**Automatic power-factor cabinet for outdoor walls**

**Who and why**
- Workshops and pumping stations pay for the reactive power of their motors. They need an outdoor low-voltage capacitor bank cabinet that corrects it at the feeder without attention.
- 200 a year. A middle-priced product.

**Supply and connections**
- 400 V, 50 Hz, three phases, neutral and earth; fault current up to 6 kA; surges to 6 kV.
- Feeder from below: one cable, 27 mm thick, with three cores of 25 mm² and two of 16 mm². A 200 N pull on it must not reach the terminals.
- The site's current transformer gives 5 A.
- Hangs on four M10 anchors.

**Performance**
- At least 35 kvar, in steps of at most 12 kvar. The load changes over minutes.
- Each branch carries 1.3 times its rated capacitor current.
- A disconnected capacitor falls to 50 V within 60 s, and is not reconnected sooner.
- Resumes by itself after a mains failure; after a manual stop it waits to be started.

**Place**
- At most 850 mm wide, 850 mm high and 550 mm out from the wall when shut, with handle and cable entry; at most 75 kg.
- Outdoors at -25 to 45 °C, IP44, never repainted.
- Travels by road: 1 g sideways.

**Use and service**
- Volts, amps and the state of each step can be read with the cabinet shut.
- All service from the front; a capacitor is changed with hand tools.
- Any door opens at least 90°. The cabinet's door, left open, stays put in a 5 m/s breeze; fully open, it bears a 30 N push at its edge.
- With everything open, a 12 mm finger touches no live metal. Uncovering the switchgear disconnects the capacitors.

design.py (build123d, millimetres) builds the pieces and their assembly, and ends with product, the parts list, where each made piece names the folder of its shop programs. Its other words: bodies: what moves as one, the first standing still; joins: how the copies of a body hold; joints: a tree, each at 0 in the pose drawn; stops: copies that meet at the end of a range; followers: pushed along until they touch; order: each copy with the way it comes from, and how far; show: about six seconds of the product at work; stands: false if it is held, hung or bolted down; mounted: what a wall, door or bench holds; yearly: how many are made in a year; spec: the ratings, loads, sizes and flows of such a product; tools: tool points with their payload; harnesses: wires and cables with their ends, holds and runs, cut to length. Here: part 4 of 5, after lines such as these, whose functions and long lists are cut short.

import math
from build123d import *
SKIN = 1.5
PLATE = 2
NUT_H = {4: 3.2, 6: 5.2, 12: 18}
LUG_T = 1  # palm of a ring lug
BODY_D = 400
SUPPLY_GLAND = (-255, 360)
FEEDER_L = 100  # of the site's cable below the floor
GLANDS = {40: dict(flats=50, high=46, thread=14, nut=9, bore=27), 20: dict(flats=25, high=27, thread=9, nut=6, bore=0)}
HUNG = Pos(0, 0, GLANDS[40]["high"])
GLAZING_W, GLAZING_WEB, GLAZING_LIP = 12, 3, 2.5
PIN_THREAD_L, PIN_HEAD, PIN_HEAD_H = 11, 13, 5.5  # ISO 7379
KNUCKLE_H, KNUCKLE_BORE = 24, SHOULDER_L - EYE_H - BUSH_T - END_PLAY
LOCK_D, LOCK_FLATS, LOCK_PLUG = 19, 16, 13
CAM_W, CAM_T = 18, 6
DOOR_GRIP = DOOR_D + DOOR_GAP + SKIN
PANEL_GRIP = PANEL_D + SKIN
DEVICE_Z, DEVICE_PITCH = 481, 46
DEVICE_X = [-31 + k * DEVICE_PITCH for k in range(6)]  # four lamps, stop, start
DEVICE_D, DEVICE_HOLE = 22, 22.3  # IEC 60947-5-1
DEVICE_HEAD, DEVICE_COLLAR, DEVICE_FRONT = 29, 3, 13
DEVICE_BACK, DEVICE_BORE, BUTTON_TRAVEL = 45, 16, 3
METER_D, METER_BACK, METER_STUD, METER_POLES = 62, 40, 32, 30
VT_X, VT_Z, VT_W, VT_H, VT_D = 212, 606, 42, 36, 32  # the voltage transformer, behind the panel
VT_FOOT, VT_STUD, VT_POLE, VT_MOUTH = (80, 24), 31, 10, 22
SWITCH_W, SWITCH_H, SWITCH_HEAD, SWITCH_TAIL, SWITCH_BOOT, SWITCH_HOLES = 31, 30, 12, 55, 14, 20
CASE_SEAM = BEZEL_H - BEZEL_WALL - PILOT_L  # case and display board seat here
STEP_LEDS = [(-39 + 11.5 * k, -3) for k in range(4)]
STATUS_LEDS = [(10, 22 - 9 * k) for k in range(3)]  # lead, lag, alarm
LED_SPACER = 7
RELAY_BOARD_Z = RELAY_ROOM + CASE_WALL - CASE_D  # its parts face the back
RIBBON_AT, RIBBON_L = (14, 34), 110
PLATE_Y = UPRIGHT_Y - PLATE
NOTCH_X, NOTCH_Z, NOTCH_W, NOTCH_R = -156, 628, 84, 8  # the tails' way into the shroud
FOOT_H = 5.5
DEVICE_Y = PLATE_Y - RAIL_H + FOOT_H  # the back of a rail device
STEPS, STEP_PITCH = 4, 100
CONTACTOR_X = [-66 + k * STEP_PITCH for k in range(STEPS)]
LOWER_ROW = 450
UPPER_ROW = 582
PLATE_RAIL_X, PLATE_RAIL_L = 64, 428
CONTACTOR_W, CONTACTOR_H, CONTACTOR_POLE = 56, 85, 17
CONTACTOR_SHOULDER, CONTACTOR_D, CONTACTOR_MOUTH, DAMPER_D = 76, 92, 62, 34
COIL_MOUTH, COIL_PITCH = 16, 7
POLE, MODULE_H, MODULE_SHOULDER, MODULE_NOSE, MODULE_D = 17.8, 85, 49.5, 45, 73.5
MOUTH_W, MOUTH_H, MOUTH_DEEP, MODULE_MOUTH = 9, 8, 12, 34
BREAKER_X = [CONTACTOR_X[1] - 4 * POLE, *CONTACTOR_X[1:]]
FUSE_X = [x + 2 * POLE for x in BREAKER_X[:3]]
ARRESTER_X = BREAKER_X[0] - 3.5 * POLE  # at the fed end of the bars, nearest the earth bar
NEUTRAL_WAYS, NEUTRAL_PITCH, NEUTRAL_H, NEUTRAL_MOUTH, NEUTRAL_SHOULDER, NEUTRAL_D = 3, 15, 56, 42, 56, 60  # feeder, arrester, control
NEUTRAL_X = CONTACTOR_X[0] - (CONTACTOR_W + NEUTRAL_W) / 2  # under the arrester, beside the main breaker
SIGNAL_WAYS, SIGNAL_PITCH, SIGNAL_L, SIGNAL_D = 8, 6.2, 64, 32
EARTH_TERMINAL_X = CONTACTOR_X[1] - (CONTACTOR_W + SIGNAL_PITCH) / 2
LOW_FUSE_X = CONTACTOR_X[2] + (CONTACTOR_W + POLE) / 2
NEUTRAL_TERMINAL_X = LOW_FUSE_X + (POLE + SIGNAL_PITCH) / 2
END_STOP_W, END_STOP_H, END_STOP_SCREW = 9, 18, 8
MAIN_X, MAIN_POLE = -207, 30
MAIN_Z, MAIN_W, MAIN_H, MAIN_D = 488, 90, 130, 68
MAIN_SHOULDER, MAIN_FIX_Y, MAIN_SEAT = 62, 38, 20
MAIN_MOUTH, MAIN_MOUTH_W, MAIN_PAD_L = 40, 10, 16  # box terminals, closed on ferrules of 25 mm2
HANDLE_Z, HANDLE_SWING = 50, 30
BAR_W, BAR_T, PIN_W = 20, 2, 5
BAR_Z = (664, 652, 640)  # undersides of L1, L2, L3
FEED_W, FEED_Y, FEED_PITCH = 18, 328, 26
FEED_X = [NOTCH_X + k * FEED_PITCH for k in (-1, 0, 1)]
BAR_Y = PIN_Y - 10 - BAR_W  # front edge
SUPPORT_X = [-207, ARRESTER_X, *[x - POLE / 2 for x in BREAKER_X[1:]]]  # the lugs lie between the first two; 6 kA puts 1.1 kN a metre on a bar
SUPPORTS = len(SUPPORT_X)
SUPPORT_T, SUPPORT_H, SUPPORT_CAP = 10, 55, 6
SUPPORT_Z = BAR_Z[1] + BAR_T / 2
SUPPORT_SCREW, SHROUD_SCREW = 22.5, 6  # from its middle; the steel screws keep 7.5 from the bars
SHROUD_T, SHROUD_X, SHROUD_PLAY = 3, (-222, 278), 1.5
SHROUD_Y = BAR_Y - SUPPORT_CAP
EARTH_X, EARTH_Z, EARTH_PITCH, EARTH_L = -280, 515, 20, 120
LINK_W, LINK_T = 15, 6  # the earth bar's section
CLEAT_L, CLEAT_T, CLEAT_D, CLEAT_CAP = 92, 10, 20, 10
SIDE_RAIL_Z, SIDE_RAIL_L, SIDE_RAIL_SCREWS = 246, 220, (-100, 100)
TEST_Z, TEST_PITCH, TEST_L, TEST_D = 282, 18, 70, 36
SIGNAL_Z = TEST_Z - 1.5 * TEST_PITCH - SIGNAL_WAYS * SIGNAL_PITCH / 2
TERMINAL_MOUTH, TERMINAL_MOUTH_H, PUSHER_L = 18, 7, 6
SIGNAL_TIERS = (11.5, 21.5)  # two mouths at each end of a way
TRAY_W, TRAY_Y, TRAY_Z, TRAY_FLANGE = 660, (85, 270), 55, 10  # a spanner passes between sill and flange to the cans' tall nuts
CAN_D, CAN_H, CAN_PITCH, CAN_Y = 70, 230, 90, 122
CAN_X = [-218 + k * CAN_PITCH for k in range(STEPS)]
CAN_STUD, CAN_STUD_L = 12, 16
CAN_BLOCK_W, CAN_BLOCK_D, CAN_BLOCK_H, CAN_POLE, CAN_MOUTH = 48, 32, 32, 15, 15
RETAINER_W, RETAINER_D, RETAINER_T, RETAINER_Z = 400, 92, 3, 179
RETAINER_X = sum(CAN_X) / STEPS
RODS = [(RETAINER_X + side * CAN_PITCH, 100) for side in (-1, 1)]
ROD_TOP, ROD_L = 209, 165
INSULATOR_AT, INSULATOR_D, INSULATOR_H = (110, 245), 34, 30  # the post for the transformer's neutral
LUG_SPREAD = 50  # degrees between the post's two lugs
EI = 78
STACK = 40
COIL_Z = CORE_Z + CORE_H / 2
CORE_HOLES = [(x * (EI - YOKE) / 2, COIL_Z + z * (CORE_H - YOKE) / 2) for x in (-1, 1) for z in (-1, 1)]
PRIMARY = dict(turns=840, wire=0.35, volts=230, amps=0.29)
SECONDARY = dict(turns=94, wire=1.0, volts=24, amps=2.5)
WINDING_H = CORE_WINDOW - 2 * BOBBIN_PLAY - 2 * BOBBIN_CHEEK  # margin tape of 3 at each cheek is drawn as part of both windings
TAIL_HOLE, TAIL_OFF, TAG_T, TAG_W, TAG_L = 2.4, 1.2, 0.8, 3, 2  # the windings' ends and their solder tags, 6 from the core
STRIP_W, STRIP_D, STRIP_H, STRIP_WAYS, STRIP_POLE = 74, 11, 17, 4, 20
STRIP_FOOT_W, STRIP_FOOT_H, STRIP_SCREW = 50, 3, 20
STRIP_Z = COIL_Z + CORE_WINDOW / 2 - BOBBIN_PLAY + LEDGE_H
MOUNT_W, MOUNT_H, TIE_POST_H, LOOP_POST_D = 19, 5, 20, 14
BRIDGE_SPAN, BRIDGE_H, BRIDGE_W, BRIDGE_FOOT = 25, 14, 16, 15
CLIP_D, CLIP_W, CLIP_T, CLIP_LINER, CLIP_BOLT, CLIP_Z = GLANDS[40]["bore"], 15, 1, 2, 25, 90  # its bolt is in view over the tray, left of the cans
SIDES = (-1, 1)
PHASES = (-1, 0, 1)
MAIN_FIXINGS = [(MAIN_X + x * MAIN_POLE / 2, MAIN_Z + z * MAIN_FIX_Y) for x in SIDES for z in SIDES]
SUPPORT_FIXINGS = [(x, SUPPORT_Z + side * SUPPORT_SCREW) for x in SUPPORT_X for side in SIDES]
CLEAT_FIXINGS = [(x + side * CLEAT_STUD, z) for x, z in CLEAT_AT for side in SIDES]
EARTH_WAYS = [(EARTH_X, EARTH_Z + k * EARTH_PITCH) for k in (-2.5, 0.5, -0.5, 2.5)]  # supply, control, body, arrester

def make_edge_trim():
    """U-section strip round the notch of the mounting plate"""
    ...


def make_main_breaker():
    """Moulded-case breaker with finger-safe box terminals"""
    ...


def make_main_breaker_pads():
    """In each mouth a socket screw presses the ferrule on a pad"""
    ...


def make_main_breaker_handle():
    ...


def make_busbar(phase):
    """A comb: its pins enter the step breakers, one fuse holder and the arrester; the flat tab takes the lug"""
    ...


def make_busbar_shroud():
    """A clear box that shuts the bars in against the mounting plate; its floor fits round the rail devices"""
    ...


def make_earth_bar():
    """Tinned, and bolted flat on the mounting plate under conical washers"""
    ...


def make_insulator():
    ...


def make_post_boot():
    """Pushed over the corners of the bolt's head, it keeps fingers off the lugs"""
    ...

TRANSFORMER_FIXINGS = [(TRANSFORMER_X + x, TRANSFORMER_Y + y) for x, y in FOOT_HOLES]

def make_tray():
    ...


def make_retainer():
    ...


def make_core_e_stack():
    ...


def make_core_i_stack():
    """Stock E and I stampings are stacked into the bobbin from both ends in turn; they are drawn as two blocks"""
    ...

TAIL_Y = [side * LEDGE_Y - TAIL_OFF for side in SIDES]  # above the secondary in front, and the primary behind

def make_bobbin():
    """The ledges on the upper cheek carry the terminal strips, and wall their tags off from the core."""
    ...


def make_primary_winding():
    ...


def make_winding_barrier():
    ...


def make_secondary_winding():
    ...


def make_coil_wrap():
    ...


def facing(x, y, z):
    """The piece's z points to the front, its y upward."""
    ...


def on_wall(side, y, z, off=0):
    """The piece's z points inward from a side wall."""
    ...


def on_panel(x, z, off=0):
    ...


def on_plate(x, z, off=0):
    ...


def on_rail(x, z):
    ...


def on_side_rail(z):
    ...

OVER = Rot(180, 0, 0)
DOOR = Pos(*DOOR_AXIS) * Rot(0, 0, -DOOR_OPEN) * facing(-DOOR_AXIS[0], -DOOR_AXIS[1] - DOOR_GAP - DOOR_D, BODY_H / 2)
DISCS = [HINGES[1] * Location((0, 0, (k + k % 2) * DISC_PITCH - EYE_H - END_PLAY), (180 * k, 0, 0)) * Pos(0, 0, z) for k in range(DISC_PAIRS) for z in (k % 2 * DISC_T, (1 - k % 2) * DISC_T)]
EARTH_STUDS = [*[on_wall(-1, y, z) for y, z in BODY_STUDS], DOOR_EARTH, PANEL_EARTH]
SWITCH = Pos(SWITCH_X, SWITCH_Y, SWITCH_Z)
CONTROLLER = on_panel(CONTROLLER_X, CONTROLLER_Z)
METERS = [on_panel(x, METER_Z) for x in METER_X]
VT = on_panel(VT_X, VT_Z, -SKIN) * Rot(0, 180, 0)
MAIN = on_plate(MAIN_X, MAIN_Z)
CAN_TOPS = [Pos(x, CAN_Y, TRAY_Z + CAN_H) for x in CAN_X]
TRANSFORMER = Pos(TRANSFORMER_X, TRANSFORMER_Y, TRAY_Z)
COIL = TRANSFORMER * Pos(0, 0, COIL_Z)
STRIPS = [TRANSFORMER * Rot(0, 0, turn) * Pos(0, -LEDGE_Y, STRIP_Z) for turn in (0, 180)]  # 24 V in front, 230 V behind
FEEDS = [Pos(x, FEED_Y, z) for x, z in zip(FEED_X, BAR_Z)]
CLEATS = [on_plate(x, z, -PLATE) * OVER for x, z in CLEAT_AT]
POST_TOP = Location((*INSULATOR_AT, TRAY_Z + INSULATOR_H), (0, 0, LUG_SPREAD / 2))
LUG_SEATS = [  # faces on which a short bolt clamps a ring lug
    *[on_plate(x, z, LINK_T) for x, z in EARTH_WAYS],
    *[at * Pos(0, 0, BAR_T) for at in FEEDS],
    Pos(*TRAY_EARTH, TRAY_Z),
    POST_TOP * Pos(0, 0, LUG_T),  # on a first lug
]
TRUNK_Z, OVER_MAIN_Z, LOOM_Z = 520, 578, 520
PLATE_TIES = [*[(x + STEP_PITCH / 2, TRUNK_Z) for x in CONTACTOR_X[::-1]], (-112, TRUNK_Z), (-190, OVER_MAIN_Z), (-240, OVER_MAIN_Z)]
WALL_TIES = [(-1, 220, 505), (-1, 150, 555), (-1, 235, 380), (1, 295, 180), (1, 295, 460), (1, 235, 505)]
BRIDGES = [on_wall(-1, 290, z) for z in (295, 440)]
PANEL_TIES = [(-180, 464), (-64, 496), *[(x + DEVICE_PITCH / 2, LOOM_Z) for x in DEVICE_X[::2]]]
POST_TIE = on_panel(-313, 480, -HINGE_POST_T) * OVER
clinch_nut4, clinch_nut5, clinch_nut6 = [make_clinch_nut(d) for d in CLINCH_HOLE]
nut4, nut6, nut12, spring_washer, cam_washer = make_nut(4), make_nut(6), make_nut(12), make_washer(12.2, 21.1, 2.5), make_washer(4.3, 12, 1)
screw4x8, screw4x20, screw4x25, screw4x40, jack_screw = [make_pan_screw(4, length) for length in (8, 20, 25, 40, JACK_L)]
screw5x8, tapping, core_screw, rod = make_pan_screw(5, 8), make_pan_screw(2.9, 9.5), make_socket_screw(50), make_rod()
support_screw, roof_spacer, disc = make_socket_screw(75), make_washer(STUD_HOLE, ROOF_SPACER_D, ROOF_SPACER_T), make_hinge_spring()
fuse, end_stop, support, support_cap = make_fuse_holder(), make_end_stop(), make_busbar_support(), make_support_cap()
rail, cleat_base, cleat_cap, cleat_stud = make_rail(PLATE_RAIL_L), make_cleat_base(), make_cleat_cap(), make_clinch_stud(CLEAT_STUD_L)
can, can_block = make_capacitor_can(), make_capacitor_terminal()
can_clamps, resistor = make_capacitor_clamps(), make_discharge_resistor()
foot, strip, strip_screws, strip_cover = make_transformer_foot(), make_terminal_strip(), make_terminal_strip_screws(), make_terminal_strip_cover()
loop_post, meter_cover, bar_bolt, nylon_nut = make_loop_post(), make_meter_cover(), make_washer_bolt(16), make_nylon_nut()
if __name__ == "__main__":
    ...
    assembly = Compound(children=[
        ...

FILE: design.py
        MAIN * make_main_breaker(),  # Main breaker-1
        MAIN * make_main_breaker_pads(),  # Main breaker pads-1
        MAIN * Location((0, 0, HANDLE_Z), (-HANDLE_SWING / 2, 0, 0)) * make_main_breaker_handle(),  # Main breaker handle-1
        *[on_plate(x, z, MAIN_SEAT) * screw4x25 for x, z in MAIN_FIXINGS],  # Breaker screw
        *[on_plate(x, z, -PLATE) * OVER * clinch_nut4 for x, z in MAIN_FIXINGS],  # Breaker nut
        Pos(0, BAR_Y, BAR_Z[0]) * make_busbar(0),  # Busbar L1-1
        Pos(0, BAR_Y, BAR_Z[1]) * make_busbar(1),  # Busbar L2-1
        Pos(0, BAR_Y, BAR_Z[2]) * make_busbar(2),  # Busbar L3-1
        *[on_plate(x, SUPPORT_Z) * support for x in SUPPORT_X],  # Busbar support
        *[facing(x, BAR_Y, SUPPORT_Z) * support_cap for x in SUPPORT_X],  # Support cap
        *[facing(x, SHROUD_Y, z) * support_screw for x, z in SUPPORT_FIXINGS],  # Support screw
        *[on_plate(x, z, -PLATE) * OVER * clinch_nut4 for x, z in SUPPORT_FIXINGS],  # Support nut
        facing(0, SHROUD_Y, SUPPORT_Z) * make_busbar_shroud(),  # Busbar shroud-1
        *[facing(x, SHROUD_Y - SHROUD_T, SUPPORT_Z + SHROUD_SCREW) * screw4x8 for x in SUPPORT_X],  # Shroud screw
        on_plate(EARTH_X, EARTH_Z) * make_earth_bar(),  # Earth bar-1
        on_plate(NOTCH_X, NOTCH_Z, -PLATE / 2) * make_edge_trim(),  # Edge trim-1
        *[on_plate(x, z) * OVER * cleat_stud for x, z in CLEAT_FIXINGS],  # Cleat stud
        *[at * cleat_base for at in CLEATS],  # Cleat base
        *[at * Pos(0, 0, CLEAT_D + CLEAT_CAP) * OVER * cleat_cap for at in CLEATS],  # Cleat cap
        *[on_plate(x, z, -PLATE - CLEAT_D - CLEAT_CAP) * OVER * nylon_nut for x, z in CLEAT_FIXINGS],  # Cleat nut

        Pos(0, 0, TRAY_Z) * make_tray(),  # Tray-1
        *[Pos(x, CAN_Y, TRAY_Z) * can for x in CAN_X],  # Capacitor can
        *[at * can_block for at in CAN_TOPS],  # Capacitor terminal
        *[at * can_clamps for at in CAN_TOPS],  # Capacitor clamps
        *[at * resistor for at in CAN_TOPS],  # Discharge resistor
        *[Pos(x, CAN_Y, TRAY_Z - PLATE) * OVER * spring_washer for x in CAN_X],  # Capacitor washer
        *[Pos(x, CAN_Y, TRAY_Z - PLATE - 2.5) * OVER * nut12 for x in CAN_X],  # Capacitor nut
        Pos(RETAINER_X, CAN_Y, RETAINER_Z) * make_retainer(),  # Retainer-1
        *[Pos(x, y, ROD_TOP) * rod for x, y in RODS],  # Retainer rod
        *[Pos(x, y, z) * nut6 for z in (TRAY_Z - PLATE - NUT_H[6], TRAY_Z, RETAINER_Z - NUT_H[6], RETAINER_Z + RETAINER_T) for x, y in RODS],  # Rod nut
        Pos(*INSULATOR_AT, TRAY_Z) * make_insulator(),  # Insulator-1
        POST_TOP * make_post_boot(),  # Post boot-1

        TRANSFORMER * make_core_e_stack(),  # Core E stack-1
        TRANSFORMER * make_core_i_stack(),  # Core I stack-1
        COIL * make_bobbin(),  # Bobbin-1
        COIL * make_primary_winding(),  # Primary winding-1
        COIL * make_winding_barrier(),  # Winding barrier-1
        COIL * make_secondary_winding(),  # Secondary winding-1
        COIL * make_coil_wrap(),  # Coil wrap-1
        *[TRANSFORMER * Rot(0, 0, turn) * foot for turn in (180, 0)],  # Transformer foot
        *[TRANSFORMER * facing(x, -STACK / 2 - SKIN, z) * core_screw for x, z in CORE_HOLES],  # Core screw
        *[TRANSFORMER * facing(x, STACK / 2 + SKIN, z) * OVER * nylon_nut for x, z in CORE_HOLES],  # Core nut
        *[Pos(x, y, TRAY_Z + SKIN) * screw4x8 for x, y in TRANSFORMER_FIXINGS],  # Foot screw
        *[Pos(x, y, TRAY_Z - PLATE) * OVER * clinch_nut4 for x, y in TRANSFORMER_FIXINGS],  # Foot nut
        *[at * strip for at in STRIPS],  # Terminal strip
        *[at * strip_screws for at in STRIPS],  # Terminal strip clamps
        *[at * strip_cover for at in STRIPS],  # Terminal strip cover
        *[at * Pos(side * STRIP_SCREW, 0, STRIP_FOOT_H) * tapping for at in STRIPS for side in SIDES],  # Tapping screw
    ])
    assembly.location = HUNG


# ---------------------------------------------------------------- wiring


def copies(name, first, last=None):
    """Copies 1 to first, or first to last."""
    return [f"{name}-{k}" for k in (range(first, last + 1) if last else range(1, first + 1))]


def point(place, x=0, y=0, z=0):
    return [round(v, 2) for v in (HUNG * place * Pos(x, y, z)).position]


def spot(x, y, z):
    return point(Pos(x, y, z))


def way(place, x=0, y=0, z=0):
    return [round(v, 6) for v in (place * Pos(x, y, z)).position - place.position]


PX, NX, PY, NY, PZ, NZ = [1, 0, 0], [-1, 0, 0], [0, 1, 0], [0, -1, 0], [0, 0, 1], [0, 0, -1]
PLATE_MOUNTS = copies("Tie mount", len(PLATE_TIES))
WALL_MOUNTS = copies("Tie mount", len(PLATE_TIES) + 1, len(PLATE_TIES) + len(WALL_TIES))
PANEL_POSTS = ["Loop post-2", *copies("Tie post", len(PANEL_TIES) - 1)]
LOOP_POST = "Loop post-1"
COLOURS = ("yellow", "green", "red")  # L1, L2, L3
STEP_AMPS = 14.4
BANK_AMPS = STEPS * STEP_AMPS
LINK_L = (62, 52, 52, 52)


def ferrule(on, at, out, pitch=None, row=PX):
    return {"on": on, "by": "ferrule", "at": at, "out": out, **({"row": row, "pitch": pitch} if pitch else {})}


def ring(on, place, out, size="M6"):
    return {"on": on, "by": f"ring {size}", "at": point(place), "out": out, "row": way(place, z=1)}


def stud_ring(k, out):
    return ring(f"Earth nut-{k}", EARTH_STUDS[k - 1] * Pos(0, 0, 1 + NUT_H[6]), out)


def main_end(phase, end):
    return ferrule("Main breaker-1", point(MAIN, PHASES[phase] * MAIN_POLE, end * MAIN_H / 2, MAIN_MOUTH), [0, 0, end])


def rail_end(on, x, row, end, h=MODULE_H, mouth=MODULE_MOUTH, pitch=None):
    """The upper (1) or lower (-1) terminal of a device on the mounting plate."""
    return ferrule(on, point(on_rail(x, row), 0, end * h / 2, mouth), [0, 0, end], pitch)


def neutral_end(k):
    """The upper clamps of the neutral block: -1 feeder, 0 arrester, 1 control."""
    return rail_end("Neutral block-1", NEUTRAL_X + k * NEUTRAL_PITCH, LOWER_ROW, 1, NEUTRAL_H, NEUTRAL_MOUTH)


def post_ring(k):
    """The lower (0) or upper (1) lug on the insulator."""
    return ring("Insulator-1", POST_TOP * Pos(0, 0, k * LUG_T), way(Rot(0, 0, k * LUG_SPREAD), 1))


def tie(mount, place, off, along):
    return {"tie": mount, "at": point(place, z=off), "along": along}


def lead(name, after, start, end, length, through, net, kind, amps, **run):
    """A single wire; a dressed one takes its length from its points."""
    return {"name": name, **({"after": after} if after else {}), "ends": {"a": start, "b": end},
            "runs": [{"via": ["a", length, *[spot(*at) for at in through], "b"], **run}], "wires": [[net, "a.1", "b.1", kind, amps]]}


def covered(cover, *via):
    return {"via": list(via), "cover": cover}


def sweeping(points, count):
    """Even steps along a smooth curve through the points."""
    curve = Spline(*points)
    return [tuple(curve @ (k / count)) for k in range(count + 1)]


def tail(phase):
    """From the main breaker in a loop under the plate, and up behind it through both cleats to a bar."""
    x = MAIN_X + PHASES[phase] * MAIN_POLE
    seats = [point(at, PHASES[phase] * FEED_PITCH, 0, CLEAT_D) for at in CLEATS]
    back, y = seats[0][:2]
    loop = [spot(x, PLATE_Y - MAIN_MOUTH, 396), spot(x + (back - x) / 4, 324, 368), spot(back - (back - x) / 4, 354, 368), spot(back, y, 396)]
    return {"name": f"Tail L{phase + 1}", "after": "Cleat nut-4",
            "ends": {"a": main_end(phase, -1), "b": ring(f"Clinch nut-{9 + phase}", FEEDS[phase] * Pos(0, 0, BAR_T), PY)},
            "holds": {name: {"by": cleat, "at": at, "along": PZ} for name, cleat, at in zip(("low", "high"), copies("Cleat base", 2), seats)},
            "runs": [{"via": ["a", 0, *loop, "low", 0, "high", 0, spot(FEED_X[phase], y, BAR_Z[phase] - 28), "b"], "dressed": True}],
            "wires": [[f"BAR{phase + 1}", "a.1", "b.1", f"25 mm2 {COLOURS[phase]}", BANK_AMPS]]}


def link(step, phase):
    """From a step's breaker to its contactor."""
    k = PHASES[phase]
    return lead(f"Link {step + 1} L{phase + 1}", "Terminal bolt-7", rail_end(f"Step breaker-{step + 1}", BREAKER_X[step] + k * POLE, UPPER_ROW, -1),
                rail_end(f"Contactor-{step + 1}", CONTACTOR_X[step] + k * CONTACTOR_POLE, LOWER_ROW, 1, CONTACTOR_H, CONTACTOR_MOUTH),
                LINK_L[step], [], f"Q{step + 1}L{phase + 1}", f"6 mm2 {COLOURS[phase]}", STEP_AMPS)


def step_lead(step, phase):
    """From a contactor forward to its capacitor, with slack for the can to swell."""
    k = PHASES[phase]
    start, end = CONTACTOR_X[step] + k * CONTACTOR_POLE, CAN_X[step] + k * CAN_POLE
    z = TRAY_Z + CAN_H + CAN_MOUTH
    if step < STEPS - 1:  # over the next can
        middle = [(start - 2, 262, 360), (start - 16, 212, 340 - 2 * k), (start - 48, 140, 332 - 2 * k), (end + 76, 89 + 4 * k, 319 - 2 * k), (end + 26, 76 + 6 * k, z + 2)]
    else:
        middle = [(start - 2, 274, 350), (start - 12, 246, 318), (start - 34, 200, 297), (end + 88, 128, 285), (end + 28, 74 + 5 * k, z - 6)]
    through = sweeping([(start, DEVICE_Y - CONTACTOR_MOUTH, 385), *middle, (end + 7, 78 + 3 * k, z)], 12)
    return lead(f"Step {step + 1} L{phase + 1}", "Bolt-8", rail_end(f"Contactor-{step + 1}", start, LOWER_ROW, -1, CONTACTOR_H, CONTACTOR_MOUTH),
                ferrule(f"Capacitor terminal-{step + 1}", spot(end, CAN_Y - CAN_BLOCK_D / 2, z), NY),
                0, through, f"C{step + 1}L{phase + 1}", f"6 mm2 {COLOURS[phase]}", STEP_AMPS, dressed=True)


SUPPLY_CORES = [*[(f"L{k + 1}", "25 mm2", colour, BANK_AMPS) for k, colour in enumerate(COLOURS)], ("N", "16 mm2", "blue", 0.3), ("PE", "16 mm2", "green-yellow", 0)]
SUPPLY_ARCHES = [  # length and way of L1, L2, L3 and N
    (230, (-300, 304, 535), (-265, 308, 590)),
    (254, (-304, 291, 540), (-264, 292, 590), (-224, 301, 591)),
    (273, (-296, 279, 532), (-248, 279, 587), (-198, 294, 591)),
    (385, (-304, 268, 520), (-260, 266, 580), (-190, 268, 588), (-150, 280, 556), (-135, 298, 512)),
]

SUPPLY = {  # it rises in the open on the left wall, and is laid in from the front, on site
    "name": "Supply", "after": "Clip bolt-1",
    "ends": {"feeder": {"by": "open", "at": spot(*SUPPLY_GLAND, -FEEDER_L), "out": PZ},
             "strip": {"by": "strip", "at": spot(*SUPPLY_GLAND, CLIP_Z + 20), "along": PZ},
             **{f"L{k + 1}": main_end(k, 1) for k in range(3)},
             "N": neutral_end(-1), "PE": ring("Earth bar-1", LUG_SEATS[0], [-1, 0, -4])},
    "holds": {"gland": {"by": "Supply gland-1", "at": spot(*SUPPLY_GLAND, -20), "along": PZ},
              "clip": {"by": "Cable clip liner-1", "at": spot(*SUPPLY_GLAND, CLIP_Z), "along": PZ},
              **{name: tie(bridge, at, BRIDGE_H + 12, PZ) for name, bridge, at in zip(("low", "high"), copies("Tie bridge", 2), BRIDGES)}},
    "runs": [["feeder", FEEDER_L - 20, "gland", CLIP_Z + 20, "clip", 20, "strip"],
             covered("sleeve", "strip", 225, spot(-266, 346, 168), spot(-308, 304, 235), "low", 146, "high"),
             covered("sleeve", "low", 188, spot(-308, 320, 370), "PE"),
             *[covered(f"{colour} sleeve", "high", length, *[spot(*at) for at in through], net) for (net, _, colour, _), (length, *through) in zip(SUPPLY_CORES, SUPPLY_ARCHES)]],
    "cables": [{"kind": "5x25 cable", "d": GLANDS[40]["bore"], "from": "feeder", "to": "strip",  # 3 x 25 + 2 x 16
                "cores": [[net, str(k), str(k), f"{colour} {size}", amps] for k, (net, size, colour, amps) in enumerate(SUPPLY_CORES, 1)]}],
    "wires": [[net, f"strip.{k}", f"{net}.1", f"{size} {colour}", amps] for k, (net, size, colour, amps) in enumerate(SUPPLY_CORES, 1)],
}

CONTROL_NEUTRAL = {  # sheathed, as it lies open behind the door
    "name": "Control neutral", "after": "Bolt-8",
    "ends": {"a": post_ring(1), "b": rail_end("Neutral terminal-1", NEUTRAL_TERMINAL_X, LOWER_ROW, -1, SIGNAL_L, TERMINAL_MOUTH)},
    "runs": [{"via": ["a", 0, spot(136, 276, 88), spot(170, 298, 114), spot(112, 305, 220), spot(134, 326, 345), spot(180, 330, 384), "b"], "dressed": True}],
    "cables": [{"kind": "red 1x2.5 cable", "d": 4.8, "from": "a", "to": "b", "cores": [["N", "1", "1", "blue", 0.3]]}],
}


def winding_tail(winding, strip, side, net, kind, amps):
    """A sleeved end of a winding, soldered to the tag above it."""
    x, y, low, high = side * STRIP_POLE / 2, TAIL_Y[strip - 1], COIL_Z + WINDING_H / 2, STRIP_Z - TAG_L
    return lead(f"{winding} tail {net}", "Tapping screw-22", {"on": f"{winding} winding-1", "by": "lead", "at": point(TRANSFORMER, x, y, low), "out": PZ},
                {"on": f"Terminal strip clamps-{strip}", "by": "solder", "at": point(TRANSFORMER, x, y, high), "out": NZ}, high - low - 1, [], net, kind, amps)


def chain(net, kind, amps, *pins):
    return [[net, a, b, kind, amps] for a, b in zip(pins, pins[1:])]


EACH_STEP = range(1, STEPS + 1)
SIGNAL_MOUTHS = {f"{k + 1}{tier}": point(on_side_rail(SIGNAL_Z), (k - (SIGNAL_WAYS - 1) / 2) * SIGNAL_PITCH, SIGNAL_L / 2, z)
                 for k in range(SIGNAL_WAYS) for tier, z in zip("ab", SIGNAL_TIERS)}
CONTROL = {  # a push-in mouth takes one wire; two wires that share a screw are alike, and crimped together in a twin ferrule or a lug of twice their section
    "name": "Control", "after": "Cam screw-2",
    "ends": {
        "secondary": ferrule("Terminal strip-1", point(STRIPS[0], STRIP_POLE / 2, 0, STRIP_H), PZ, STRIP_POLE),
        "primary": ferrule("Terminal strip-2", point(STRIPS[1], -STRIP_POLE / 2, 0, STRIP_H), PZ),
        **{f"f{k}": rail_end(f"Control fuse-{k}", x, UPPER_ROW, -1) for k, x in enumerate(FUSE_X, 1)},
        "f4in": rail_end("Secondary fuse-1", LOW_FUSE_X, LOWER_ROW, 1), "f4out": rail_end("Secondary fuse-1", LOW_FUSE_X, LOWER_ROW, -1),
        "neutral": rail_end("Neutral terminal-1", NEUTRAL_TERMINAL_X, LOWER_ROW, 1, SIGNAL_L, TERMINAL_MOUTH),
        **{f"k{k}": rail_end(f"Contactor-{k}", x, LOWER_ROW, 1, CONTACTOR_H, COIL_MOUTH, COIL_PITCH) for k, x in enumerate(CONTACTOR_X, 1)},
        "block": neutral_end(1),
        "bond": rail_end("Earth terminal-1", EARTH_TERMINAL_X, LOWER_ROW, 1, SIGNAL_L, TERMINAL_MOUTH),
        "earth": ring("Earth bar-1", LUG_SEATS[1], NX),
        "interlock": {"on": "Interlock switch-1", "by": "lead", "at": point(SWITCH, 0, SWITCH_TAIL + SWITCH_BOOT, SWITCH_H / 2), "out": PY, "row": PX, "pitch": 3},
        "test": ferrule("Test terminals-1", point(on_side_rail(TEST_Z), 0, TEST_L / 2, TERMINAL_MOUTH), PY, TEST_PITCH, NZ),
        "signal": {**ferrule("Signal terminals-1", point(on_side_rail(SIGNAL_Z), 0, SIGNAL_L / 2, sum(SIGNAL_TIERS) / 2), PY, SIGNAL_PITCH, NZ), "pins": SIGNAL_MOUTHS},
        "panel": stud_ring(4, NZ),
        **{name: ferrule("Voltage transformer-1", point(VT, side * VT_POLE, -VT_H / 2 - MOUTH_DEEP, VT_MOUTH), NZ, VT_POLE) for name, side in zip(("vtout", "vtin"), SIDES)},
        **{f"j{k}": {"board": "Relay board-1", "ref": f"J{k}", "keyed": "coding pins"} for k in (1, 2)},
        **{name: ferrule(on, point(on_panel(x, DEVICE_Z, -DEVICE_BACK)), PY, 0.4 * DEVICE_D)
           for name, on, x in zip(("h1", "h2", "h3", "h4", "stop", "start"), (*copies("Step lamp", STEPS), "Stop button-1", "Start button-1"), DEVICE_X)},
        **{f"{name}{n}": ring(f"Meter case-{k}", at * Pos(side * METER_POLES / 2, 0, -METER_BACK) * OVER, NZ, "M4")
           for k, (name, at) in enumerate(zip("av", METERS), 1) for n, side in enumerate(SIDES, 1)},
    },
    "holds": {
        **{f"p{k}": tie(mount, on_plate(*at), MOUNT_H + 7, PX) for k, (mount, at) in enumerate(zip(PLATE_MOUNTS, PLATE_TIES), 1)},
        **{name: tie(mount, on_wall(*at), MOUNT_H + off, along)
           for (name, off, along), mount, at in zip((("w1", 10, PZ), ("w2", 10, PY), ("w3", 7, PZ), ("r1", 4, PZ), ("r2", 4, PZ), ("r3", 3, PY)), WALL_MOUNTS, WALL_TIES)},
        "fork": {"at": point(on_plate(EARTH_TERMINAL_X + 40, TRUNK_Z), z=MOUNT_H + 7), "along": PX},
        "post": tie(LOOP_POST, POST_TIE, TIE_POST_H + 12, [-1, 0, 8]),
        **{f"q{k}": tie(mount, on_panel(*at, -SKIN) * OVER, TIE_POST_H + off, along)
           for k, ((off, along), mount, at) in enumerate(zip(((12, [1, 0, 3]), (7, [2, 0, 1]), (6, PX), (5, PX), (4, PX)), PANEL_POSTS, PANEL_TIES), 1)},
    },
    "runs": [
        covered("sleeve", "secondary", 220, spot(250, 185, 160), spot(320, 280, 138), "r1"), covered("red sleeve", "primary", 185, spot(255, 240, 158), spot(320, 290, 138), "r1"),
        covered("grey sleeve", "r1", 281, "r2", 110, "p1", 102, "p2", 50, "neutral"),
        covered("grey sleeve", "p2", 102, "p3", 42, "fork", 61, "p4"), ["fork", 58, "bond"], covered("ties", "p4", 98, "p5", 105, spot(-150, 333, 548), "p6", 51, "p7"),
        covered("grey sleeve", "interlock", 140, "r3", 130, "p1"),
        ["p1", 85, "k4"], ["p2", 44, "f4in"], ["p2", 192, spot(195, 300, 500), spot(192, 302, 410), spot(181, 308, 390), "f4out"], ["p2", 58, "f3"],
        ["p3", 65, "k3"], ["p3", 59, "f2"], ["p4", 65, "k2"], ["p4", 56, "f1"], ["p5", 60, "k1"], ["p5", 70, "block"],
        covered("grey spiral", "p7", 255, spot(-305, 328, 590), spot(-330, 280, 590), spot(-332, 230, 555), "w1", 105, spot(-329, 205, 545), "w2", 125, "post"),
        ["w1", 170, spot(-330, 245, 540), spot(-322, 315, 532), "earth"],
        covered("sleeve", "w1", 127, spot(-328, 228, 442), "w3"), ["w3", 130, "test"], covered("sleeve", "w3", 195, spot(-325, 245, 280), "signal"),
        covered("grey conduit 16", "post", 245, spot(-294, 80, 415), spot(-245, 80, 388), spot(-198, 80, 415), "q1"),
        ["q1", 150, spot(-215, 76, 455), spot(-243, 62, 495), "panel"], ["q1", 140, spot(-160, 140, 485), "j1"], ["q1", 150, spot(-125, 140, 485), "j2"],
        covered("ties", "q1", 128, spot(-120, 74, 482), "q2", 64, "q3", 94, "q4", 94, "q5"),
        *[[hold, length, end] for hold, ends in (("q3", ("h1", "h2")), ("q4", ("h3", "h4")), ("q5", ("stop", "start"))) for length, end in zip((80, 72), ends)],
        ["q3", 60, "a1"], ["q3", 75, "a2"], ["q5", 90, "v1"], ["q5", 70, "v2"], ["q5", 72, "vtin"], ["q5", 82, "vtout"],
    ],
    "wires": [
        ["F1", "f1.1", "primary.1", "1 mm2 red", 0.3], ["N", "block.1", "neutral.1", "2.5 mm2 blue", 0.3],
        *[wire for k in (1, 2) for wire in chain(f"F{k + 1}", "1 mm2 black 600 V", 0.01, f"f{k + 1}.1", f"vtin.{k}", f"v{k}.1")],
        ["SEC", "secondary.1", "f4in.1", "1 mm2 black", 2], *chain("24VAC", "0.75 mm2 red", 2, "interlock.1", "f4out.1", "j1.1"),
        *chain("SHUT", "0.75 mm2 red", 2, "interlock.2", "k4.3", "k3.3", "k2.3", "k1.3", "signal.1a"), ["SHUT", "signal.1b", "stop.1", "0.75 mm2 red", 2],
        *chain("STOP", "0.75 mm2 red", 2, "stop.2", "start.1", "j1.6"),
        *chain("0V", "0.75 mm2 black", 2, "secondary.2", "k4.2", "k3.2", "k2.2", "k1.2", "signal.2a"),
        *chain("0V", "0.75 mm2 black", 2, "signal.2b", "j1.3", "h1.2", "h2.2", "h3.2", "h4.2"),
        ["SENSE", "vtout.2", "j1.2", "0.75 mm2 black", 0.01], ["0V", "vtout.1", "h4.2", "0.75 mm2 black", 0.01],
        *[[f"COIL{k}", f"j2.{k}", f"k{k}.1", "0.75 mm2 black", 0.35] for k in EACH_STEP],
        *[[f"ON{k}", a, b, "0.75 mm2 black", 0.05] for k in EACH_STEP for a, b in ((f"k{k}.4", f"signal.{k + 2}a"), (f"signal.{k + 2}b", f"h{k}.1"))],
        ["START", "start.2", "j1.7", "0.75 mm2 black", 0.01],
        ["ALARM1", "j2.5", "signal.7a", "0.75 mm2 black", 0.5], ["ALARM2", "j2.6", "signal.8a", "0.75 mm2 black", 0.5],
        ["CT1", "test.1", "a1.1", "2.5 mm2 black", 5], ["CTM", "a2.1", "j1.4", "2.5 mm2 black", 5], ["CT2", "j1.5", "test.2", "2.5 mm2 black", 5],
        ["PE", "earth.1", "panel.1", "2.5 mm2 green-yellow"], ["PE", "earth.1", "test.3", "2.5 mm2 green-yellow"],
        ["0V>PE", "secondary.3", "bond.1", "1.5 mm2 green-yellow"],
    ],
}

RIBBON_NETS = ["+5V", "+5V", "0V", "VSENSE", "0V", "ISENSE", "0V", "STOP_IN", "START_IN", *[f"RELAY{k}" for k in range(1, STEPS + 2)]]
RIBBON = {  # it hangs in a loop between the boards, and is plugged before the case is shut
    "name": "Ribbon", "after": "Tapping screw-5",
    "ends": {"display": {"board": "Display board-1", "ref": "J1", "exit": NZ}, "relay": {"board": "Relay board-1", "ref": "J3", "exit": NZ}},
    "runs": [["display", RIBBON_L, point(CONTROLLER, RIBBON_AT[0], RIBBON_AT[1] - RIBBON_L / 2, (CASE_SEAM + RELAY_BOARD_Z) / 2), "relay"]],
    "cables": [{"kind": f"ribbon {len(RIBBON_NETS)}-way", "from": "display", "to": "relay",
                "cores": [[net, str(k), str(k), "grey", 0.05 if net in ("+5V", "0V") else 0.002] for k, net in enumerate(RIBBON_NETS, 1)]}],
}

# Supply 400 V 58 A: feeder, main breaker 100 A, tails, bars; each step 14.4 A: breaker 25 A, link, contactor, lead, capacitor.
# Control 230 V 0.3 A: bar L1, time-delay fuse 0.5 A (a shorted secondary draws 4.1 A), transformer, post, neutral terminal, neutral block.
# Measuring 400 V: bars L2 and L3, fuses 0.5 A, voltmeter and voltage transformer; the controller takes this voltage as 90 degrees behind that of L1.
# Surges: bars, fused cartridges of the arrester, 16 mm2 straight down to the feeder's neutral; its spark gap has its own wire to the earth bar.
# Control 24 V 1.7 A (4.2 A while a coil pulls in): transformer, fuse 2 A, then straight to the controller's supply, and by interlock and stop button to its relays' contacts and the coils.
# Interlock and stop button thus cut the coils' current themselves, while the controller stays alive, sees it in 5 ms, before a contactor can drop, and waits for the start button.
# It keeps that state in EEPROM, and so goes on by itself after a mains failure; its alarm relay is held in while all is well. The auxiliary contacts feed the lamps.
# Logic 5 V 0.1 A: step-down converter on the relay board, ribbon, display board.
# Earth: feeder, earth bar, mounting plate; wires bond the arrester, body, door, inner panel and tray, and the 24 V winding by a clamp of its own at each end.
# The outside current transformer (5 A) and the remote signals end at the side terminals, where a fixed bridge earths its return.
HARNESSES = [
    *[winding_tail("Primary", 2, side, net, "AWG27 PTFE red", PRIMARY["amps"]) for side, net in zip(SIDES, ("N", "F1"))],
    *[winding_tail("Secondary", 1, side, net, "AWG18 PTFE black", SECONDARY["amps"]) for side, net in zip(SIDES, ("SEC", "0V"))],
    *[tail(phase) for phase in range(3)],
    *[link(step, phase) for step in range(STEPS) for phase in range(3)],
    lead("Arrester earth", "Terminal bolt-7", rail_end("Surge arrester-1", ARRESTER_X - 1.5 * POLE, UPPER_ROW, -1), ring("Earth bar-1", LUG_SEATS[3], PX),
         190, [(-140, 312, 519), (-154, 314, 545), (-175, 322, 563), (-220, 334, 563)], "PE", "6 mm2 green-yellow", 0),
    lead("Arrester neutral", "Terminal bolt-7", rail_end("Surge arrester-1", ARRESTER_X - POLE / 2, UPPER_ROW, -1), neutral_end(0), 54, [], "N", "16 mm2 blue", 0),
    *[step_lead(step, phase) for step in range(STEPS) for phase in range(3)],
    CONTROL_NEUTRAL,
    lead("Transformer neutral", "Terminal bolt-9", post_ring(0), ferrule("Terminal strip-2", point(STRIPS[1], 1.5 * STRIP_POLE, 0, STRIP_H), PZ),
         0, [(150, 245, 84), (190, 248, 84), (193, 244, 156), (193, 216, 156)], "N", "1 mm2 blue", 0.3, dressed=True, cover="sleeve"),
    lead("Tray bond", "Bolt-8", ring("Bond nut-1", LUG_SEATS[7], PY), rail_end("Earth terminal-1", EARTH_TERMINAL_X, LOWER_ROW, -1, SIGNAL_L, TERMINAL_MOUTH),
         0, [(40, 212, 60), (36, 214, 118), (8, 290, 168), (-14, 310, 238), (-7, 325, 340), (-9, 328, 380)], "PE", "4 mm2 green-yellow", 0, dressed=True, cover="shrink"),
    RIBBON,
    CONTROL,
    lead("Body bond", "Door-1", ring("Earth bar-1", LUG_SEATS[2], NX), stud_ring(2, PY), 0, [(-329, 328, 505)], "PE", "16 mm2 green-yellow", 0, dressed=True),
    lead("Door braid", "Door-1", stud_ring(1, [0, 3, -1]), stud_ring(3, way(DOOR, -1, 1.2)), 300,
         [(-335, 120, 114), (-312, 128, 114), (-291, 95, 118), (-291, 0, 118), (-314, -46, 116)], "PE", "16 mm2 flex orange", 0, cover="brown braid"),  # bare copper braid
    SUPPLY,
]


# ---------------------------------------------------------------- product


def made(material, finish, *names, **more):
    return {name: {"folder": name.lower().replace(" ", "_"), "material": material, "finish": finish, **more} for name in names}


def unit(name, material, finish, grams, **more):
    return {"bought": name, "material": material, "finish": finish, "grams": grams, **more}


def threads(d, places, length, male=False, pitch=None, axis=PZ):
    pitch = pitch or {4: 0.7, 5: 0.8, 6: 1, 12: 1.75}[d]
    return [{"male": male, "d": d, "pitch": pitch, "from": list(at), "to": [p + length * a for p, a in zip(at, axis)]} for at in places]


def joined(how, base, *names):
    return [[base, name, how] for name in names]


def put(names, side=None, travel=30, **more):
    return {"put": [names] if isinstance(names, str) else names, **({"from": side, "travel": travel} if side else {}), **more}


def fit(names, *moves):
    """Goes in by the door opening; the moves lead from its place to where it is free to leave."""
    return put(names, path=[*map(list, moves), [0, -BODY_D - 50, 0]])


def module(name, k):
    return [f"{name}-{k}", f"{name} terminals-{k}"]


def rail_group(k, *devices):
    return [put(names, PX, PLATE_RAIL_L + 20) for names in (f"End stop-{2 * k - 1}", *devices, f"End stop-{2 * k}")]


def group(name, *steps):
    return {"group": name, "steps": list(steps)}


def joint(name, kind, on, at, axis, span, holds_by, **more):
    return {"name": name, "type": kind, "on": on, "moves": name, "at": at, "axis": axis, "range": span, "holds_by": holds_by, **more}


STAINLESS, BRUSHED, GALVANISED = "stainless steel 304", "stainless steel", "galvanised steel DX51D"
PANEL_HINGE = "weld-on bullet hinge 8 x 40, stainless"
DOOR_LOCK_UNIT = "quarter-turn lock 19 x 26.5, lockable T-handle 80, cam 36, IP65"
PANEL_LATCH_UNIT = f"quarter-turn latch 19 x {PANEL_GRIP}, wing knob, cam 26"
LAMP = "signal lamp 22 mm, LED, 24 V AC/DC 0.5 W, white, screw terminals"
STOP_BUTTON = "push button 22 mm, momentary, red, 1 NC, 240 V 3 A"
START_BUTTON = "push button 22 mm, momentary, green, 1 NO, 240 V 3 A"
METER = "moving-iron panel meter 80 x 80, class 1.5, 1 W (left 5 A, right 450 V)"
KEY = "tact switch 12 x 12 with cap, 12 V 50 mA"
CONTACTOR = "capacitor-duty contactor 3-pole 32 A 400 V with damping resistors and 1 NO, coil 24 V AC 2.5 W"
STEP_BREAKER = "circuit breaker 3-pole D25 400 V 6 kA"
CONTROL_FUSE = "rail fuse holder 10 x 38 with time-delay fuse 0.5 A 600 V, class CC"
SECONDARY_FUSE = "rail fuse holder 10 x 38 with fuse 2 A gG 500 V"
ARRESTER = "surge protector type 2 4-pole (3+1) 385 V 40 kA, with a back-up fuse in each cartridge, for faults to 25 kA"
NEUTRAL_BLOCK = "rail neutral terminal block 3-way 25 mm2 100 A 690 V, bridged, screw clamps"
MAIN_BREAKER = "moulded-case breaker 3-pole 100 A 25 kA with box terminals"
CAPACITOR = "three-phase film capacitor 10 kvar 400 V 3 x 66 uF, loss 5 W, 70 x 230, with overpressure break and discharge resistors"
EARTH_TERMINAL = "rail earth terminal 1-way 4 mm2, push-in"
TEST_TERMINALS = "rail test terminals 3-way 6 mm2 20 A, push-in, with shorting plugs and a fixed bridge"
P_CLIP = f"P-clip {CLIP_D} mm, band {CLIP_W} wide, rubber-lined steel, M6"
LIMIT_SWITCH = "limit switch 31 wide, plunger, 1 NO, 240 V 3 A, with leads"
STRIP = "transformer terminal strip 4-way 2.5 mm2 400 V"
STRIP_CLAMPS = [((k - (STRIP_WAYS - 1) / 2) * STRIP_POLE, -STRIP_D / 2, STRIP_H - 5) for k in range(STRIP_WAYS)]
OUTSIDE, INSIDE = way(DOOR, z=1), way(DOOR, z=-1)
KEY_CAPS = {"set key": "Set key-1", "up key": "Arrow key-1", "down key": "Arrow key-2"}
LEDS = [*copies("Step LED", len(STEP_LEDS)), *copies("Status LED", len(STATUS_LEDS))]
PLATE_CLINCH_NUTS = [*copies("Clinch nut", 12, 13), *copies("Rail nut", 6), *copies("Breaker nut", 4), *copies("Support nut", 2 * SUPPORTS)]
CLEAT_STUDS = copies("Cleat stud", len(CLEAT_FIXINGS))
CONTACTORS = [[*module("Contactor", k), f"Contact carrier-{k}", f"Damping leads-{k}"] for k in EACH_STEP]
BREAKERS = [[*module("Step breaker", k), f"Step breaker toggle-{k}"] for k in EACH_STEP]
CAPACITORS = [[*[f"Capacitor {part}-{k}" for part in ("can", "terminal", "clamps")], f"Discharge resistor-{k}"] for k in EACH_STEP]
DOOR_FRAME = ["Door stiffener-1", *copies("Door rail", 2), *copies("Door stub", 2)]
HINGE_BLOCKS, HINGE_KNUCKLES = [[f"{which} hinge {half}-1" for which in ("Lower", "Upper")] for half in ("block", "knuckle")]
HINGE_BRAKE = [*copies("Hinge spring", len(DISCS)), "Friction washer-1"]
POINTERS = ("ammeter pointer", "voltmeter pointer")

product = {
    "name": "Outdoor low-voltage capacitor bank cabinet, 400 V, 4 x 10 kvar",
    "yearly": 200,
    "pieces": {
        **made(STAINLESS, BRUSHED, "Body wrap", "Body floor", "Body top", "Vent screen", "Wall lug", "Hinge post", "Latch post", "Terminal channel", "Soffit", "Roof", "Tray"),
        **made(STAINLESS, BRUSHED, "Lifting angle", "Hinge pillar", "Lower hinge block", "Upper hinge block", "Door", "Door stiffener", "Door rail", "Door stub"),
        **made(STAINLESS, BRUSHED, "Lower hinge knuckle", threads=threads(6, [(0, 0, -KNUCKLE_BORE)], KNUCKLE_BORE - KNUCKLE_H)),
        **made(STAINLESS, BRUSHED, "Upper hinge knuckle", threads=threads(6, [(0, 0, KNUCKLE_BORE)], KNUCKLE_H - KNUCKLE_BORE)),
        **made(STAINLESS, BRUSHED, "Cable bracket", "Tie bridge", "Switch bracket", "Vent collar"),
        **made(GALVANISED, "zinc steel", "Left upright", "Right upright", "Left bearer", "Right bearer", "Mounting plate", "Controller clamp", "Transformer foot"),
        **made("steel DC01", "#a6aeb8 paint", "Inner panel"),
        **made("foam", "#d9d3c6 plastic", "Door gasket"),  # soft closed-cell EPDM sponge
        **made("foam", "grey plastic", "Roof gasket"),
        **made("PC", "clear", "Window pane"),
        **made("PC V0", "clear", "Busbar shroud"),
        **made("ABS V0", "#4b5055 plastic", "Controller bezel", "Controller case"),
        **made("acrylic", "#d2cf1e plastic", "Controller fascia"),
        **made("acrylic", "#565c5e plastic", "Display filter"),
        **made("polyester film", "#8fa78f plastic", "Key membrane"),
        **made("FR4", "green plastic", "Display board", "Relay board"),
        **made("copper ETP", "tin", "Busbar L1", "Busbar L2", "Busbar L3", "Current link"),
        **made("copper ETP", "tin", "Earth bar", threads=threads(6, [(0, z - EARTH_Z, 0) for x, z in EARTH_WAYS], LINK_T)),
        **made("G10 laminate", "#bdbb72 plastic", "Retainer", "Busbar support", "Cleat base", "Cleat cap"),
        **made("G10 laminate", "#bdbb72 plastic", "Support cap", threads=threads(4, [(0, SHROUD_SCREW, SUPPORT_CAP)], -SUPPORT_CAP)),
        **made("copper winding", "copper", "Primary winding", "Secondary winding"),
        **made("insulation winding", "#e6dfc0 plastic", "Winding barrier"),
        **made("insulation winding", "#9c2228 plastic", "Coil wrap"),

        "Hinge pin": unit("shoulder screw 8 x 30, M6, ISO 7379, 17-4 PH, with thread-locking patch", "stainless steel 17-4 PH", BRUSHED, 19, threads=threads(6, [(0, 0, 0)], -PIN_THREAD_L, True)),
        "Hinge bush": unit("flanged bronze hinge bush 8.2 x 10 x 9.5, flange 15", "phosphor bronze", "bronze", 3),
        "Hinge spring": unit("disc spring 15 x 8.2 x 0.8, 1.2 high when free, 900 N, stainless", "stainless spring steel 17-7 PH", BRUSHED, 0.8),
        "Friction washer": unit("bronze thrust washer 8.2 x 15 x 0.8", "phosphor bronze", "bronze", 0.9),
        "Roof spacer": unit("spacer washer 8 x 14 x 2, A2", STAINLESS, BRUSHED, 1.6),
        "Panel hinge pin half": unit(PANEL_HINGE, STAINLESS, BRUSHED, 11),
        "Panel hinge socket half": unit(PANEL_HINGE, STAINLESS, BRUSHED, 9),
        "Glazing strip": unit(f"H-section glazing strip {GLAZING_W} mm for 2 sheet and 3 pane, 1.45 m", "rubber EPDM", "#38373b rubber", 140),
        "Door lock barrel": unit(DOOR_LOCK_UNIT, "zinc die-cast", "chrome", 26, threads=threads(LOCK_D, [(0, 0, 0)], -15, True, 1)),
        "Door lock knob": unit(DOOR_LOCK_UNIT, "zinc die-cast", "chrome", 125, threads=threads(4, [(0, 0, -DOOR_GRIP - CAM_T)], 10)),
        "Door lock cam": unit(DOOR_LOCK_UNIT, STAINLESS, BRUSHED, 28),
        "Panel latch barrel": unit(PANEL_LATCH_UNIT, "zinc die-cast", "chrome", 19, threads=threads(LOCK_D, [(0, 0, 0)], -15, True, 1)),
        "Panel latch knob": unit(PANEL_LATCH_UNIT, "zinc die-cast", "chrome", 28, threads=threads(4, [(0, 0, -PANEL_GRIP - CAM_T)], 10)),
        "Panel latch cam": unit(PANEL_LATCH_UNIT, STAINLESS, BRUSHED, 21),
        "Barrel nut": unit("lock barrel nut M19 x 1", STAINLESS, BRUSHED, 3.2, threads=threads(LOCK_D, [(0, 0, 0)], 3, pitch=1)),
        "Supply gland": unit("cable gland M40 x 1.5, nylon, IP68", "PA6", "light grey plastic", 80, threads=threads(40, [(0, 0, 0)], -GLANDS[40]["thread"], True, 1.5)),
        "Supply gland nut": unit("gland locknut M40 x 1.5", "PA6", "light grey plastic", 10, threads=threads(40, [(0, 0, 0)], GLANDS[40]["nut"], pitch=1.5)),
        "Signal gland": unit("cable gland M20 x 1.5, nylon, IP68, with blanking plug", "PA6", "light grey plastic", 14, threads=threads(20, [(0, 0, 0)], -GLANDS[20]["thread"], True, 1.5)),
        "Signal gland nut": unit("gland locknut M20 x 1.5", "PA6", "light grey plastic", 2, threads=threads(20, [(0, 0, 0)], GLANDS[20]["nut"], pitch=1.5)),

        "Step lamp": unit(LAMP, "PA6", "grey plastic", 14, threads=threads(DEVICE_D, [(0, 0, 0)], -25, True, 1.5) + threads(DEVICE_BORE, [(0, 0, DEVICE_COLLAR)], -8, pitch=1)),
        "Step lamp lens": unit(LAMP, "PC", "white plastic", 4, threads=threads(DEVICE_BORE, [(0, 0, DEVICE_COLLAR)], -5, True, 1)),
        "Stop button": unit(STOP_BUTTON, "PA6", "grey plastic", 20, threads=threads(DEVICE_D, [(0, 0, 0)], -25, True, 1.5)),
        "Stop button cap": unit(STOP_BUTTON, "PC", "#cf1425 plastic", 5),
        "Start button": unit(START_BUTTON, "PA6", "grey plastic", 20, threads=threads(DEVICE_D, [(0, 0, 0)], -25, True, 1.5)),
        "Start button cap": unit(START_BUTTON, "PC", "#14b98d plastic", 5),
        "Interlock switch": unit(LIMIT_SWITCH, "PA6-GF30 V0", "dark grey plastic", 85),
        "Interlock plunger": unit(LIMIT_SWITCH, STAINLESS, BRUSHED, 7),
        "Ring nut": unit("ring nut M22 x 1.5", "PA6", "black plastic", 2, threads=threads(DEVICE_D, [(0, 0, 0)], 5, pitch=1.5)),
        "Meter case": unit(METER, "PC V0 with coil and movement", "#23262e plastic", 150),
        "Meter studs": unit(METER, "brass", "brass", 4,
                            threads=threads(4, [at for side in SIDES for at in ((side * METER_STUD, side * METER_STUD, 0), (side * METER_POLES / 2, 0, -METER_BACK))], -9, True)),

        "Meter dial": unit(METER, "aluminium", "#dfe7ee paint", 10),
        "Meter glass": unit(METER, "PC", "clear", 9),
        "Meter pointer": unit(METER, "aluminium", "black paint", 0.2),
        "Meter cover": unit("clip-on terminal cover for an 80 x 80 panel meter", "PC V0", "dark grey plastic", 5.5),
        "Voltage transformer": unit("potted voltage transformer 400 V / 24 V 1 VA, class 1, short-circuit-proof, with covered screw terminals", "PBT with a potted core", "black plastic", 210),
        "Key switch": unit(KEY, "PA6", "black plastic", 1),
        "Set key": unit(KEY, "ABS", "#7a4a50 plastic", 0.8),
        "Arrow key": unit(KEY, "ABS", "#4f9bd0 plastic", 0.8),
        "Current sensor": unit("board current transformer ZMCT103C, 5 A to 5 mA", "PBT with a potted ring core", "black plastic", 6),
        "Step LED": unit(f"LED 3 mm green 2 V 20 mA on a {LED_SPACER} mm spacer", "epoxy", "#3f9a4a plastic", 0.2),
        "Status LED": unit(f"LED 3 mm red 2 V 20 mA on a {LED_SPACER} mm spacer", "epoxy", "#8a4a48 plastic", 0.2),

        "Main breaker": unit(MAIN_BREAKER, "BMC", "light grey plastic", 1050),
        "Main breaker pads": unit(MAIN_BREAKER, "silver-plated copper", "silver", 45),
        "Main breaker handle": unit(MAIN_BREAKER, "PA6-GF30 V0", "black plastic", 8),
        "Step breaker": unit(STEP_BREAKER, "PA6-GF30 V0", "light grey plastic", 290),
        "Step breaker terminals": unit(STEP_BREAKER, "tinned copper", "tin", 20),
        "Step breaker toggle": unit(STEP_BREAKER, "PA6-GF30 V0", "blue plastic", 6),
        "Contactor": unit(CONTACTOR, "PA6-GF30 V0", "#b9bab2 plastic", 530),
        "Contactor terminals": unit(CONTACTOR, "tinned copper", "tin", 18),
        "Contact carrier": unit(CONTACTOR, "PA6-GF30 V0", "blue plastic", 2),
        "Damping leads": unit(CONTACTOR, "sleeved resistance wire", "black plastic", 6),
        "Control fuse": unit(CONTROL_FUSE, "PA6-GF30 V0", "white plastic", 55),
        "Control fuse terminals": unit(CONTROL_FUSE, "tinned copper", "tin", 7),
        "Secondary fuse": unit(SECONDARY_FUSE, "PA6-GF30 V0", "grey plastic", 55),
        "Secondary fuse terminals": unit(SECONDARY_FUSE, "tinned copper", "tin", 7),
        "Surge arrester": unit(ARRESTER, "PA6-GF30 V0", "light grey plastic", 440),
        "Surge arrester terminals": unit(ARRESTER, "tinned copper", "tin", 25),
        "Neutral block": unit(NEUTRAL_BLOCK, "PA6 V0", "blue plastic", 90),
        "Neutral block terminals": unit(NEUTRAL_BLOCK, "tinned copper", "tin", 32),
        "Earth terminal": unit(EARTH_TERMINAL, "PA6 V0", "#9bb52e plastic", 8),
        "Earth terminal foot": unit(EARTH_TERMINAL, "tinned brass", "tin", 14),
        "Neutral terminal": unit("rail terminal 1-way 4 mm2 32 A, push-in", "PA6 V0", "blue plastic", 10),
        "Signal terminals": unit("rail terminals 8-way 4 mm2 32 A, push-in, four clamps a way", "PA6 V0", "#5fbf92 plastic", 80),
        "Test terminals": unit(TEST_TERMINALS, "PA6 V0", "#3fc583 plastic", 120),
        "Test plugs": unit(TEST_TERMINALS, "PA6 V0", "#d8502f plastic", 18),
        "End stop": unit("screw end stop for 35 mm rail", "PA6 with a steel nut", "grey plastic", 6, threads=threads(4, [(0, END_STOP_SCREW, FOOT_H)], END_STOP_H - FOOT_H)),
        **{name: unit(f"slotted DIN rail 35 x 7.5 x {PLATE_RAIL_L}", "zinc steel", "zinc steel", 135) for name in ("Lower rail", "Upper rail")},
        "Side rail": unit(f"slotted DIN rail 35 x 7.5 x {SIDE_RAIL_L}", "zinc steel", "zinc steel", 68),
        "Capacitor can": unit(CAPACITOR, "aluminium filled with film and resin", "aluminium", 1100, threads=threads(CAN_STUD, [(0, 0, 0)], -CAN_STUD_L, True)),
        "Capacitor terminal": unit(CAPACITOR, "PA6-GF30 V0", "black plastic", 50),
        "Capacitor clamps": unit(CAPACITOR, "tinned brass", "tin", 8),
        "Discharge resistor": unit(CAPACITOR, "ceramic", "#8d8b84 plastic", 11),
        "Insulator": unit("busbar insulator 34 x 30 with two M6 inserts", "BMC", "#6e1f1f plastic", 42, threads=threads(6, [(0, 0, 0), (0, 0, INSULATOR_H - 11)], 11)),
        "Post boot": unit("push-on insulating boot for an M6 terminal bolt", "rubber EPDM", "#3a2a30 rubber", 2.5),
        "Core E stack": unit(f"stamped E laminations EI {EI} x 0.5, DIN 41302, stack of {STACK}", "electrical steel M400-50A", "blackened steel", 885),
        "Core I stack": unit(f"stamped I laminations EI {EI} x 0.5, DIN 41302, stack of {STACK}", "electrical steel M400-50A", "blackened steel", 290),
        "Bobbin": unit(f"coil former EI {EI} / {STACK} with ledges for terminal strips", "PA6-GF30 V0", "black plastic", 21),
        "Terminal strip": unit(STRIP, "PA6 V0", "black plastic", 8, threads=threads(4, STRIP_CLAMPS, 3, axis=PY)),
        "Terminal strip clamps": unit(STRIP, "nickel-plated brass", "nickel", 2, threads=threads(4, STRIP_CLAMPS, 3, True, axis=PY)),
        "Terminal strip cover": unit("clip-on cover with skirt for a 4-way transformer terminal strip", "PC V0", "#2a2320 plastic", 3),
        "Cable clip": unit(P_CLIP, "zinc steel", "zinc steel", 16),
        "Cable clip liner": unit(P_CLIP, "rubber EPDM", "black rubber", 3.6),
        "Edge trim": unit("self-adhesive U-section edge trim for 2 mm sheet, 0.19 m", "rubber EPDM", "black rubber", 2.2),
        "Tie mount": unit("self-adhesive cable tie mount 19 x 19", "PA6", "grey plastic", 1),
        "Tie post": unit("self-adhesive stand-off cable tie mount 19 x 19 x 20", "PA6", "grey plastic", 2),
        "Loop post": unit("stand-off cable tie mount 14 x 20 for an M6 stud", "PA6", "grey plastic", 3, threads=threads(6, [(0, 0, 1.5)], 12.5)),

        "Weld stud": unit("weld stud M6 x 12, ISO 13918 PT, A2", STAINLESS, BRUSHED, 2.4, threads=threads(6, [(0, 0, 1)], 11, True)),
        **{name: unit("weld stud M6 x 16, ISO 13918 PT, A2", STAINLESS, BRUSHED, 3, threads=threads(6, [(0, 0, 1)], 15, True)) for name in ("Earth stud", "Roof stud")},
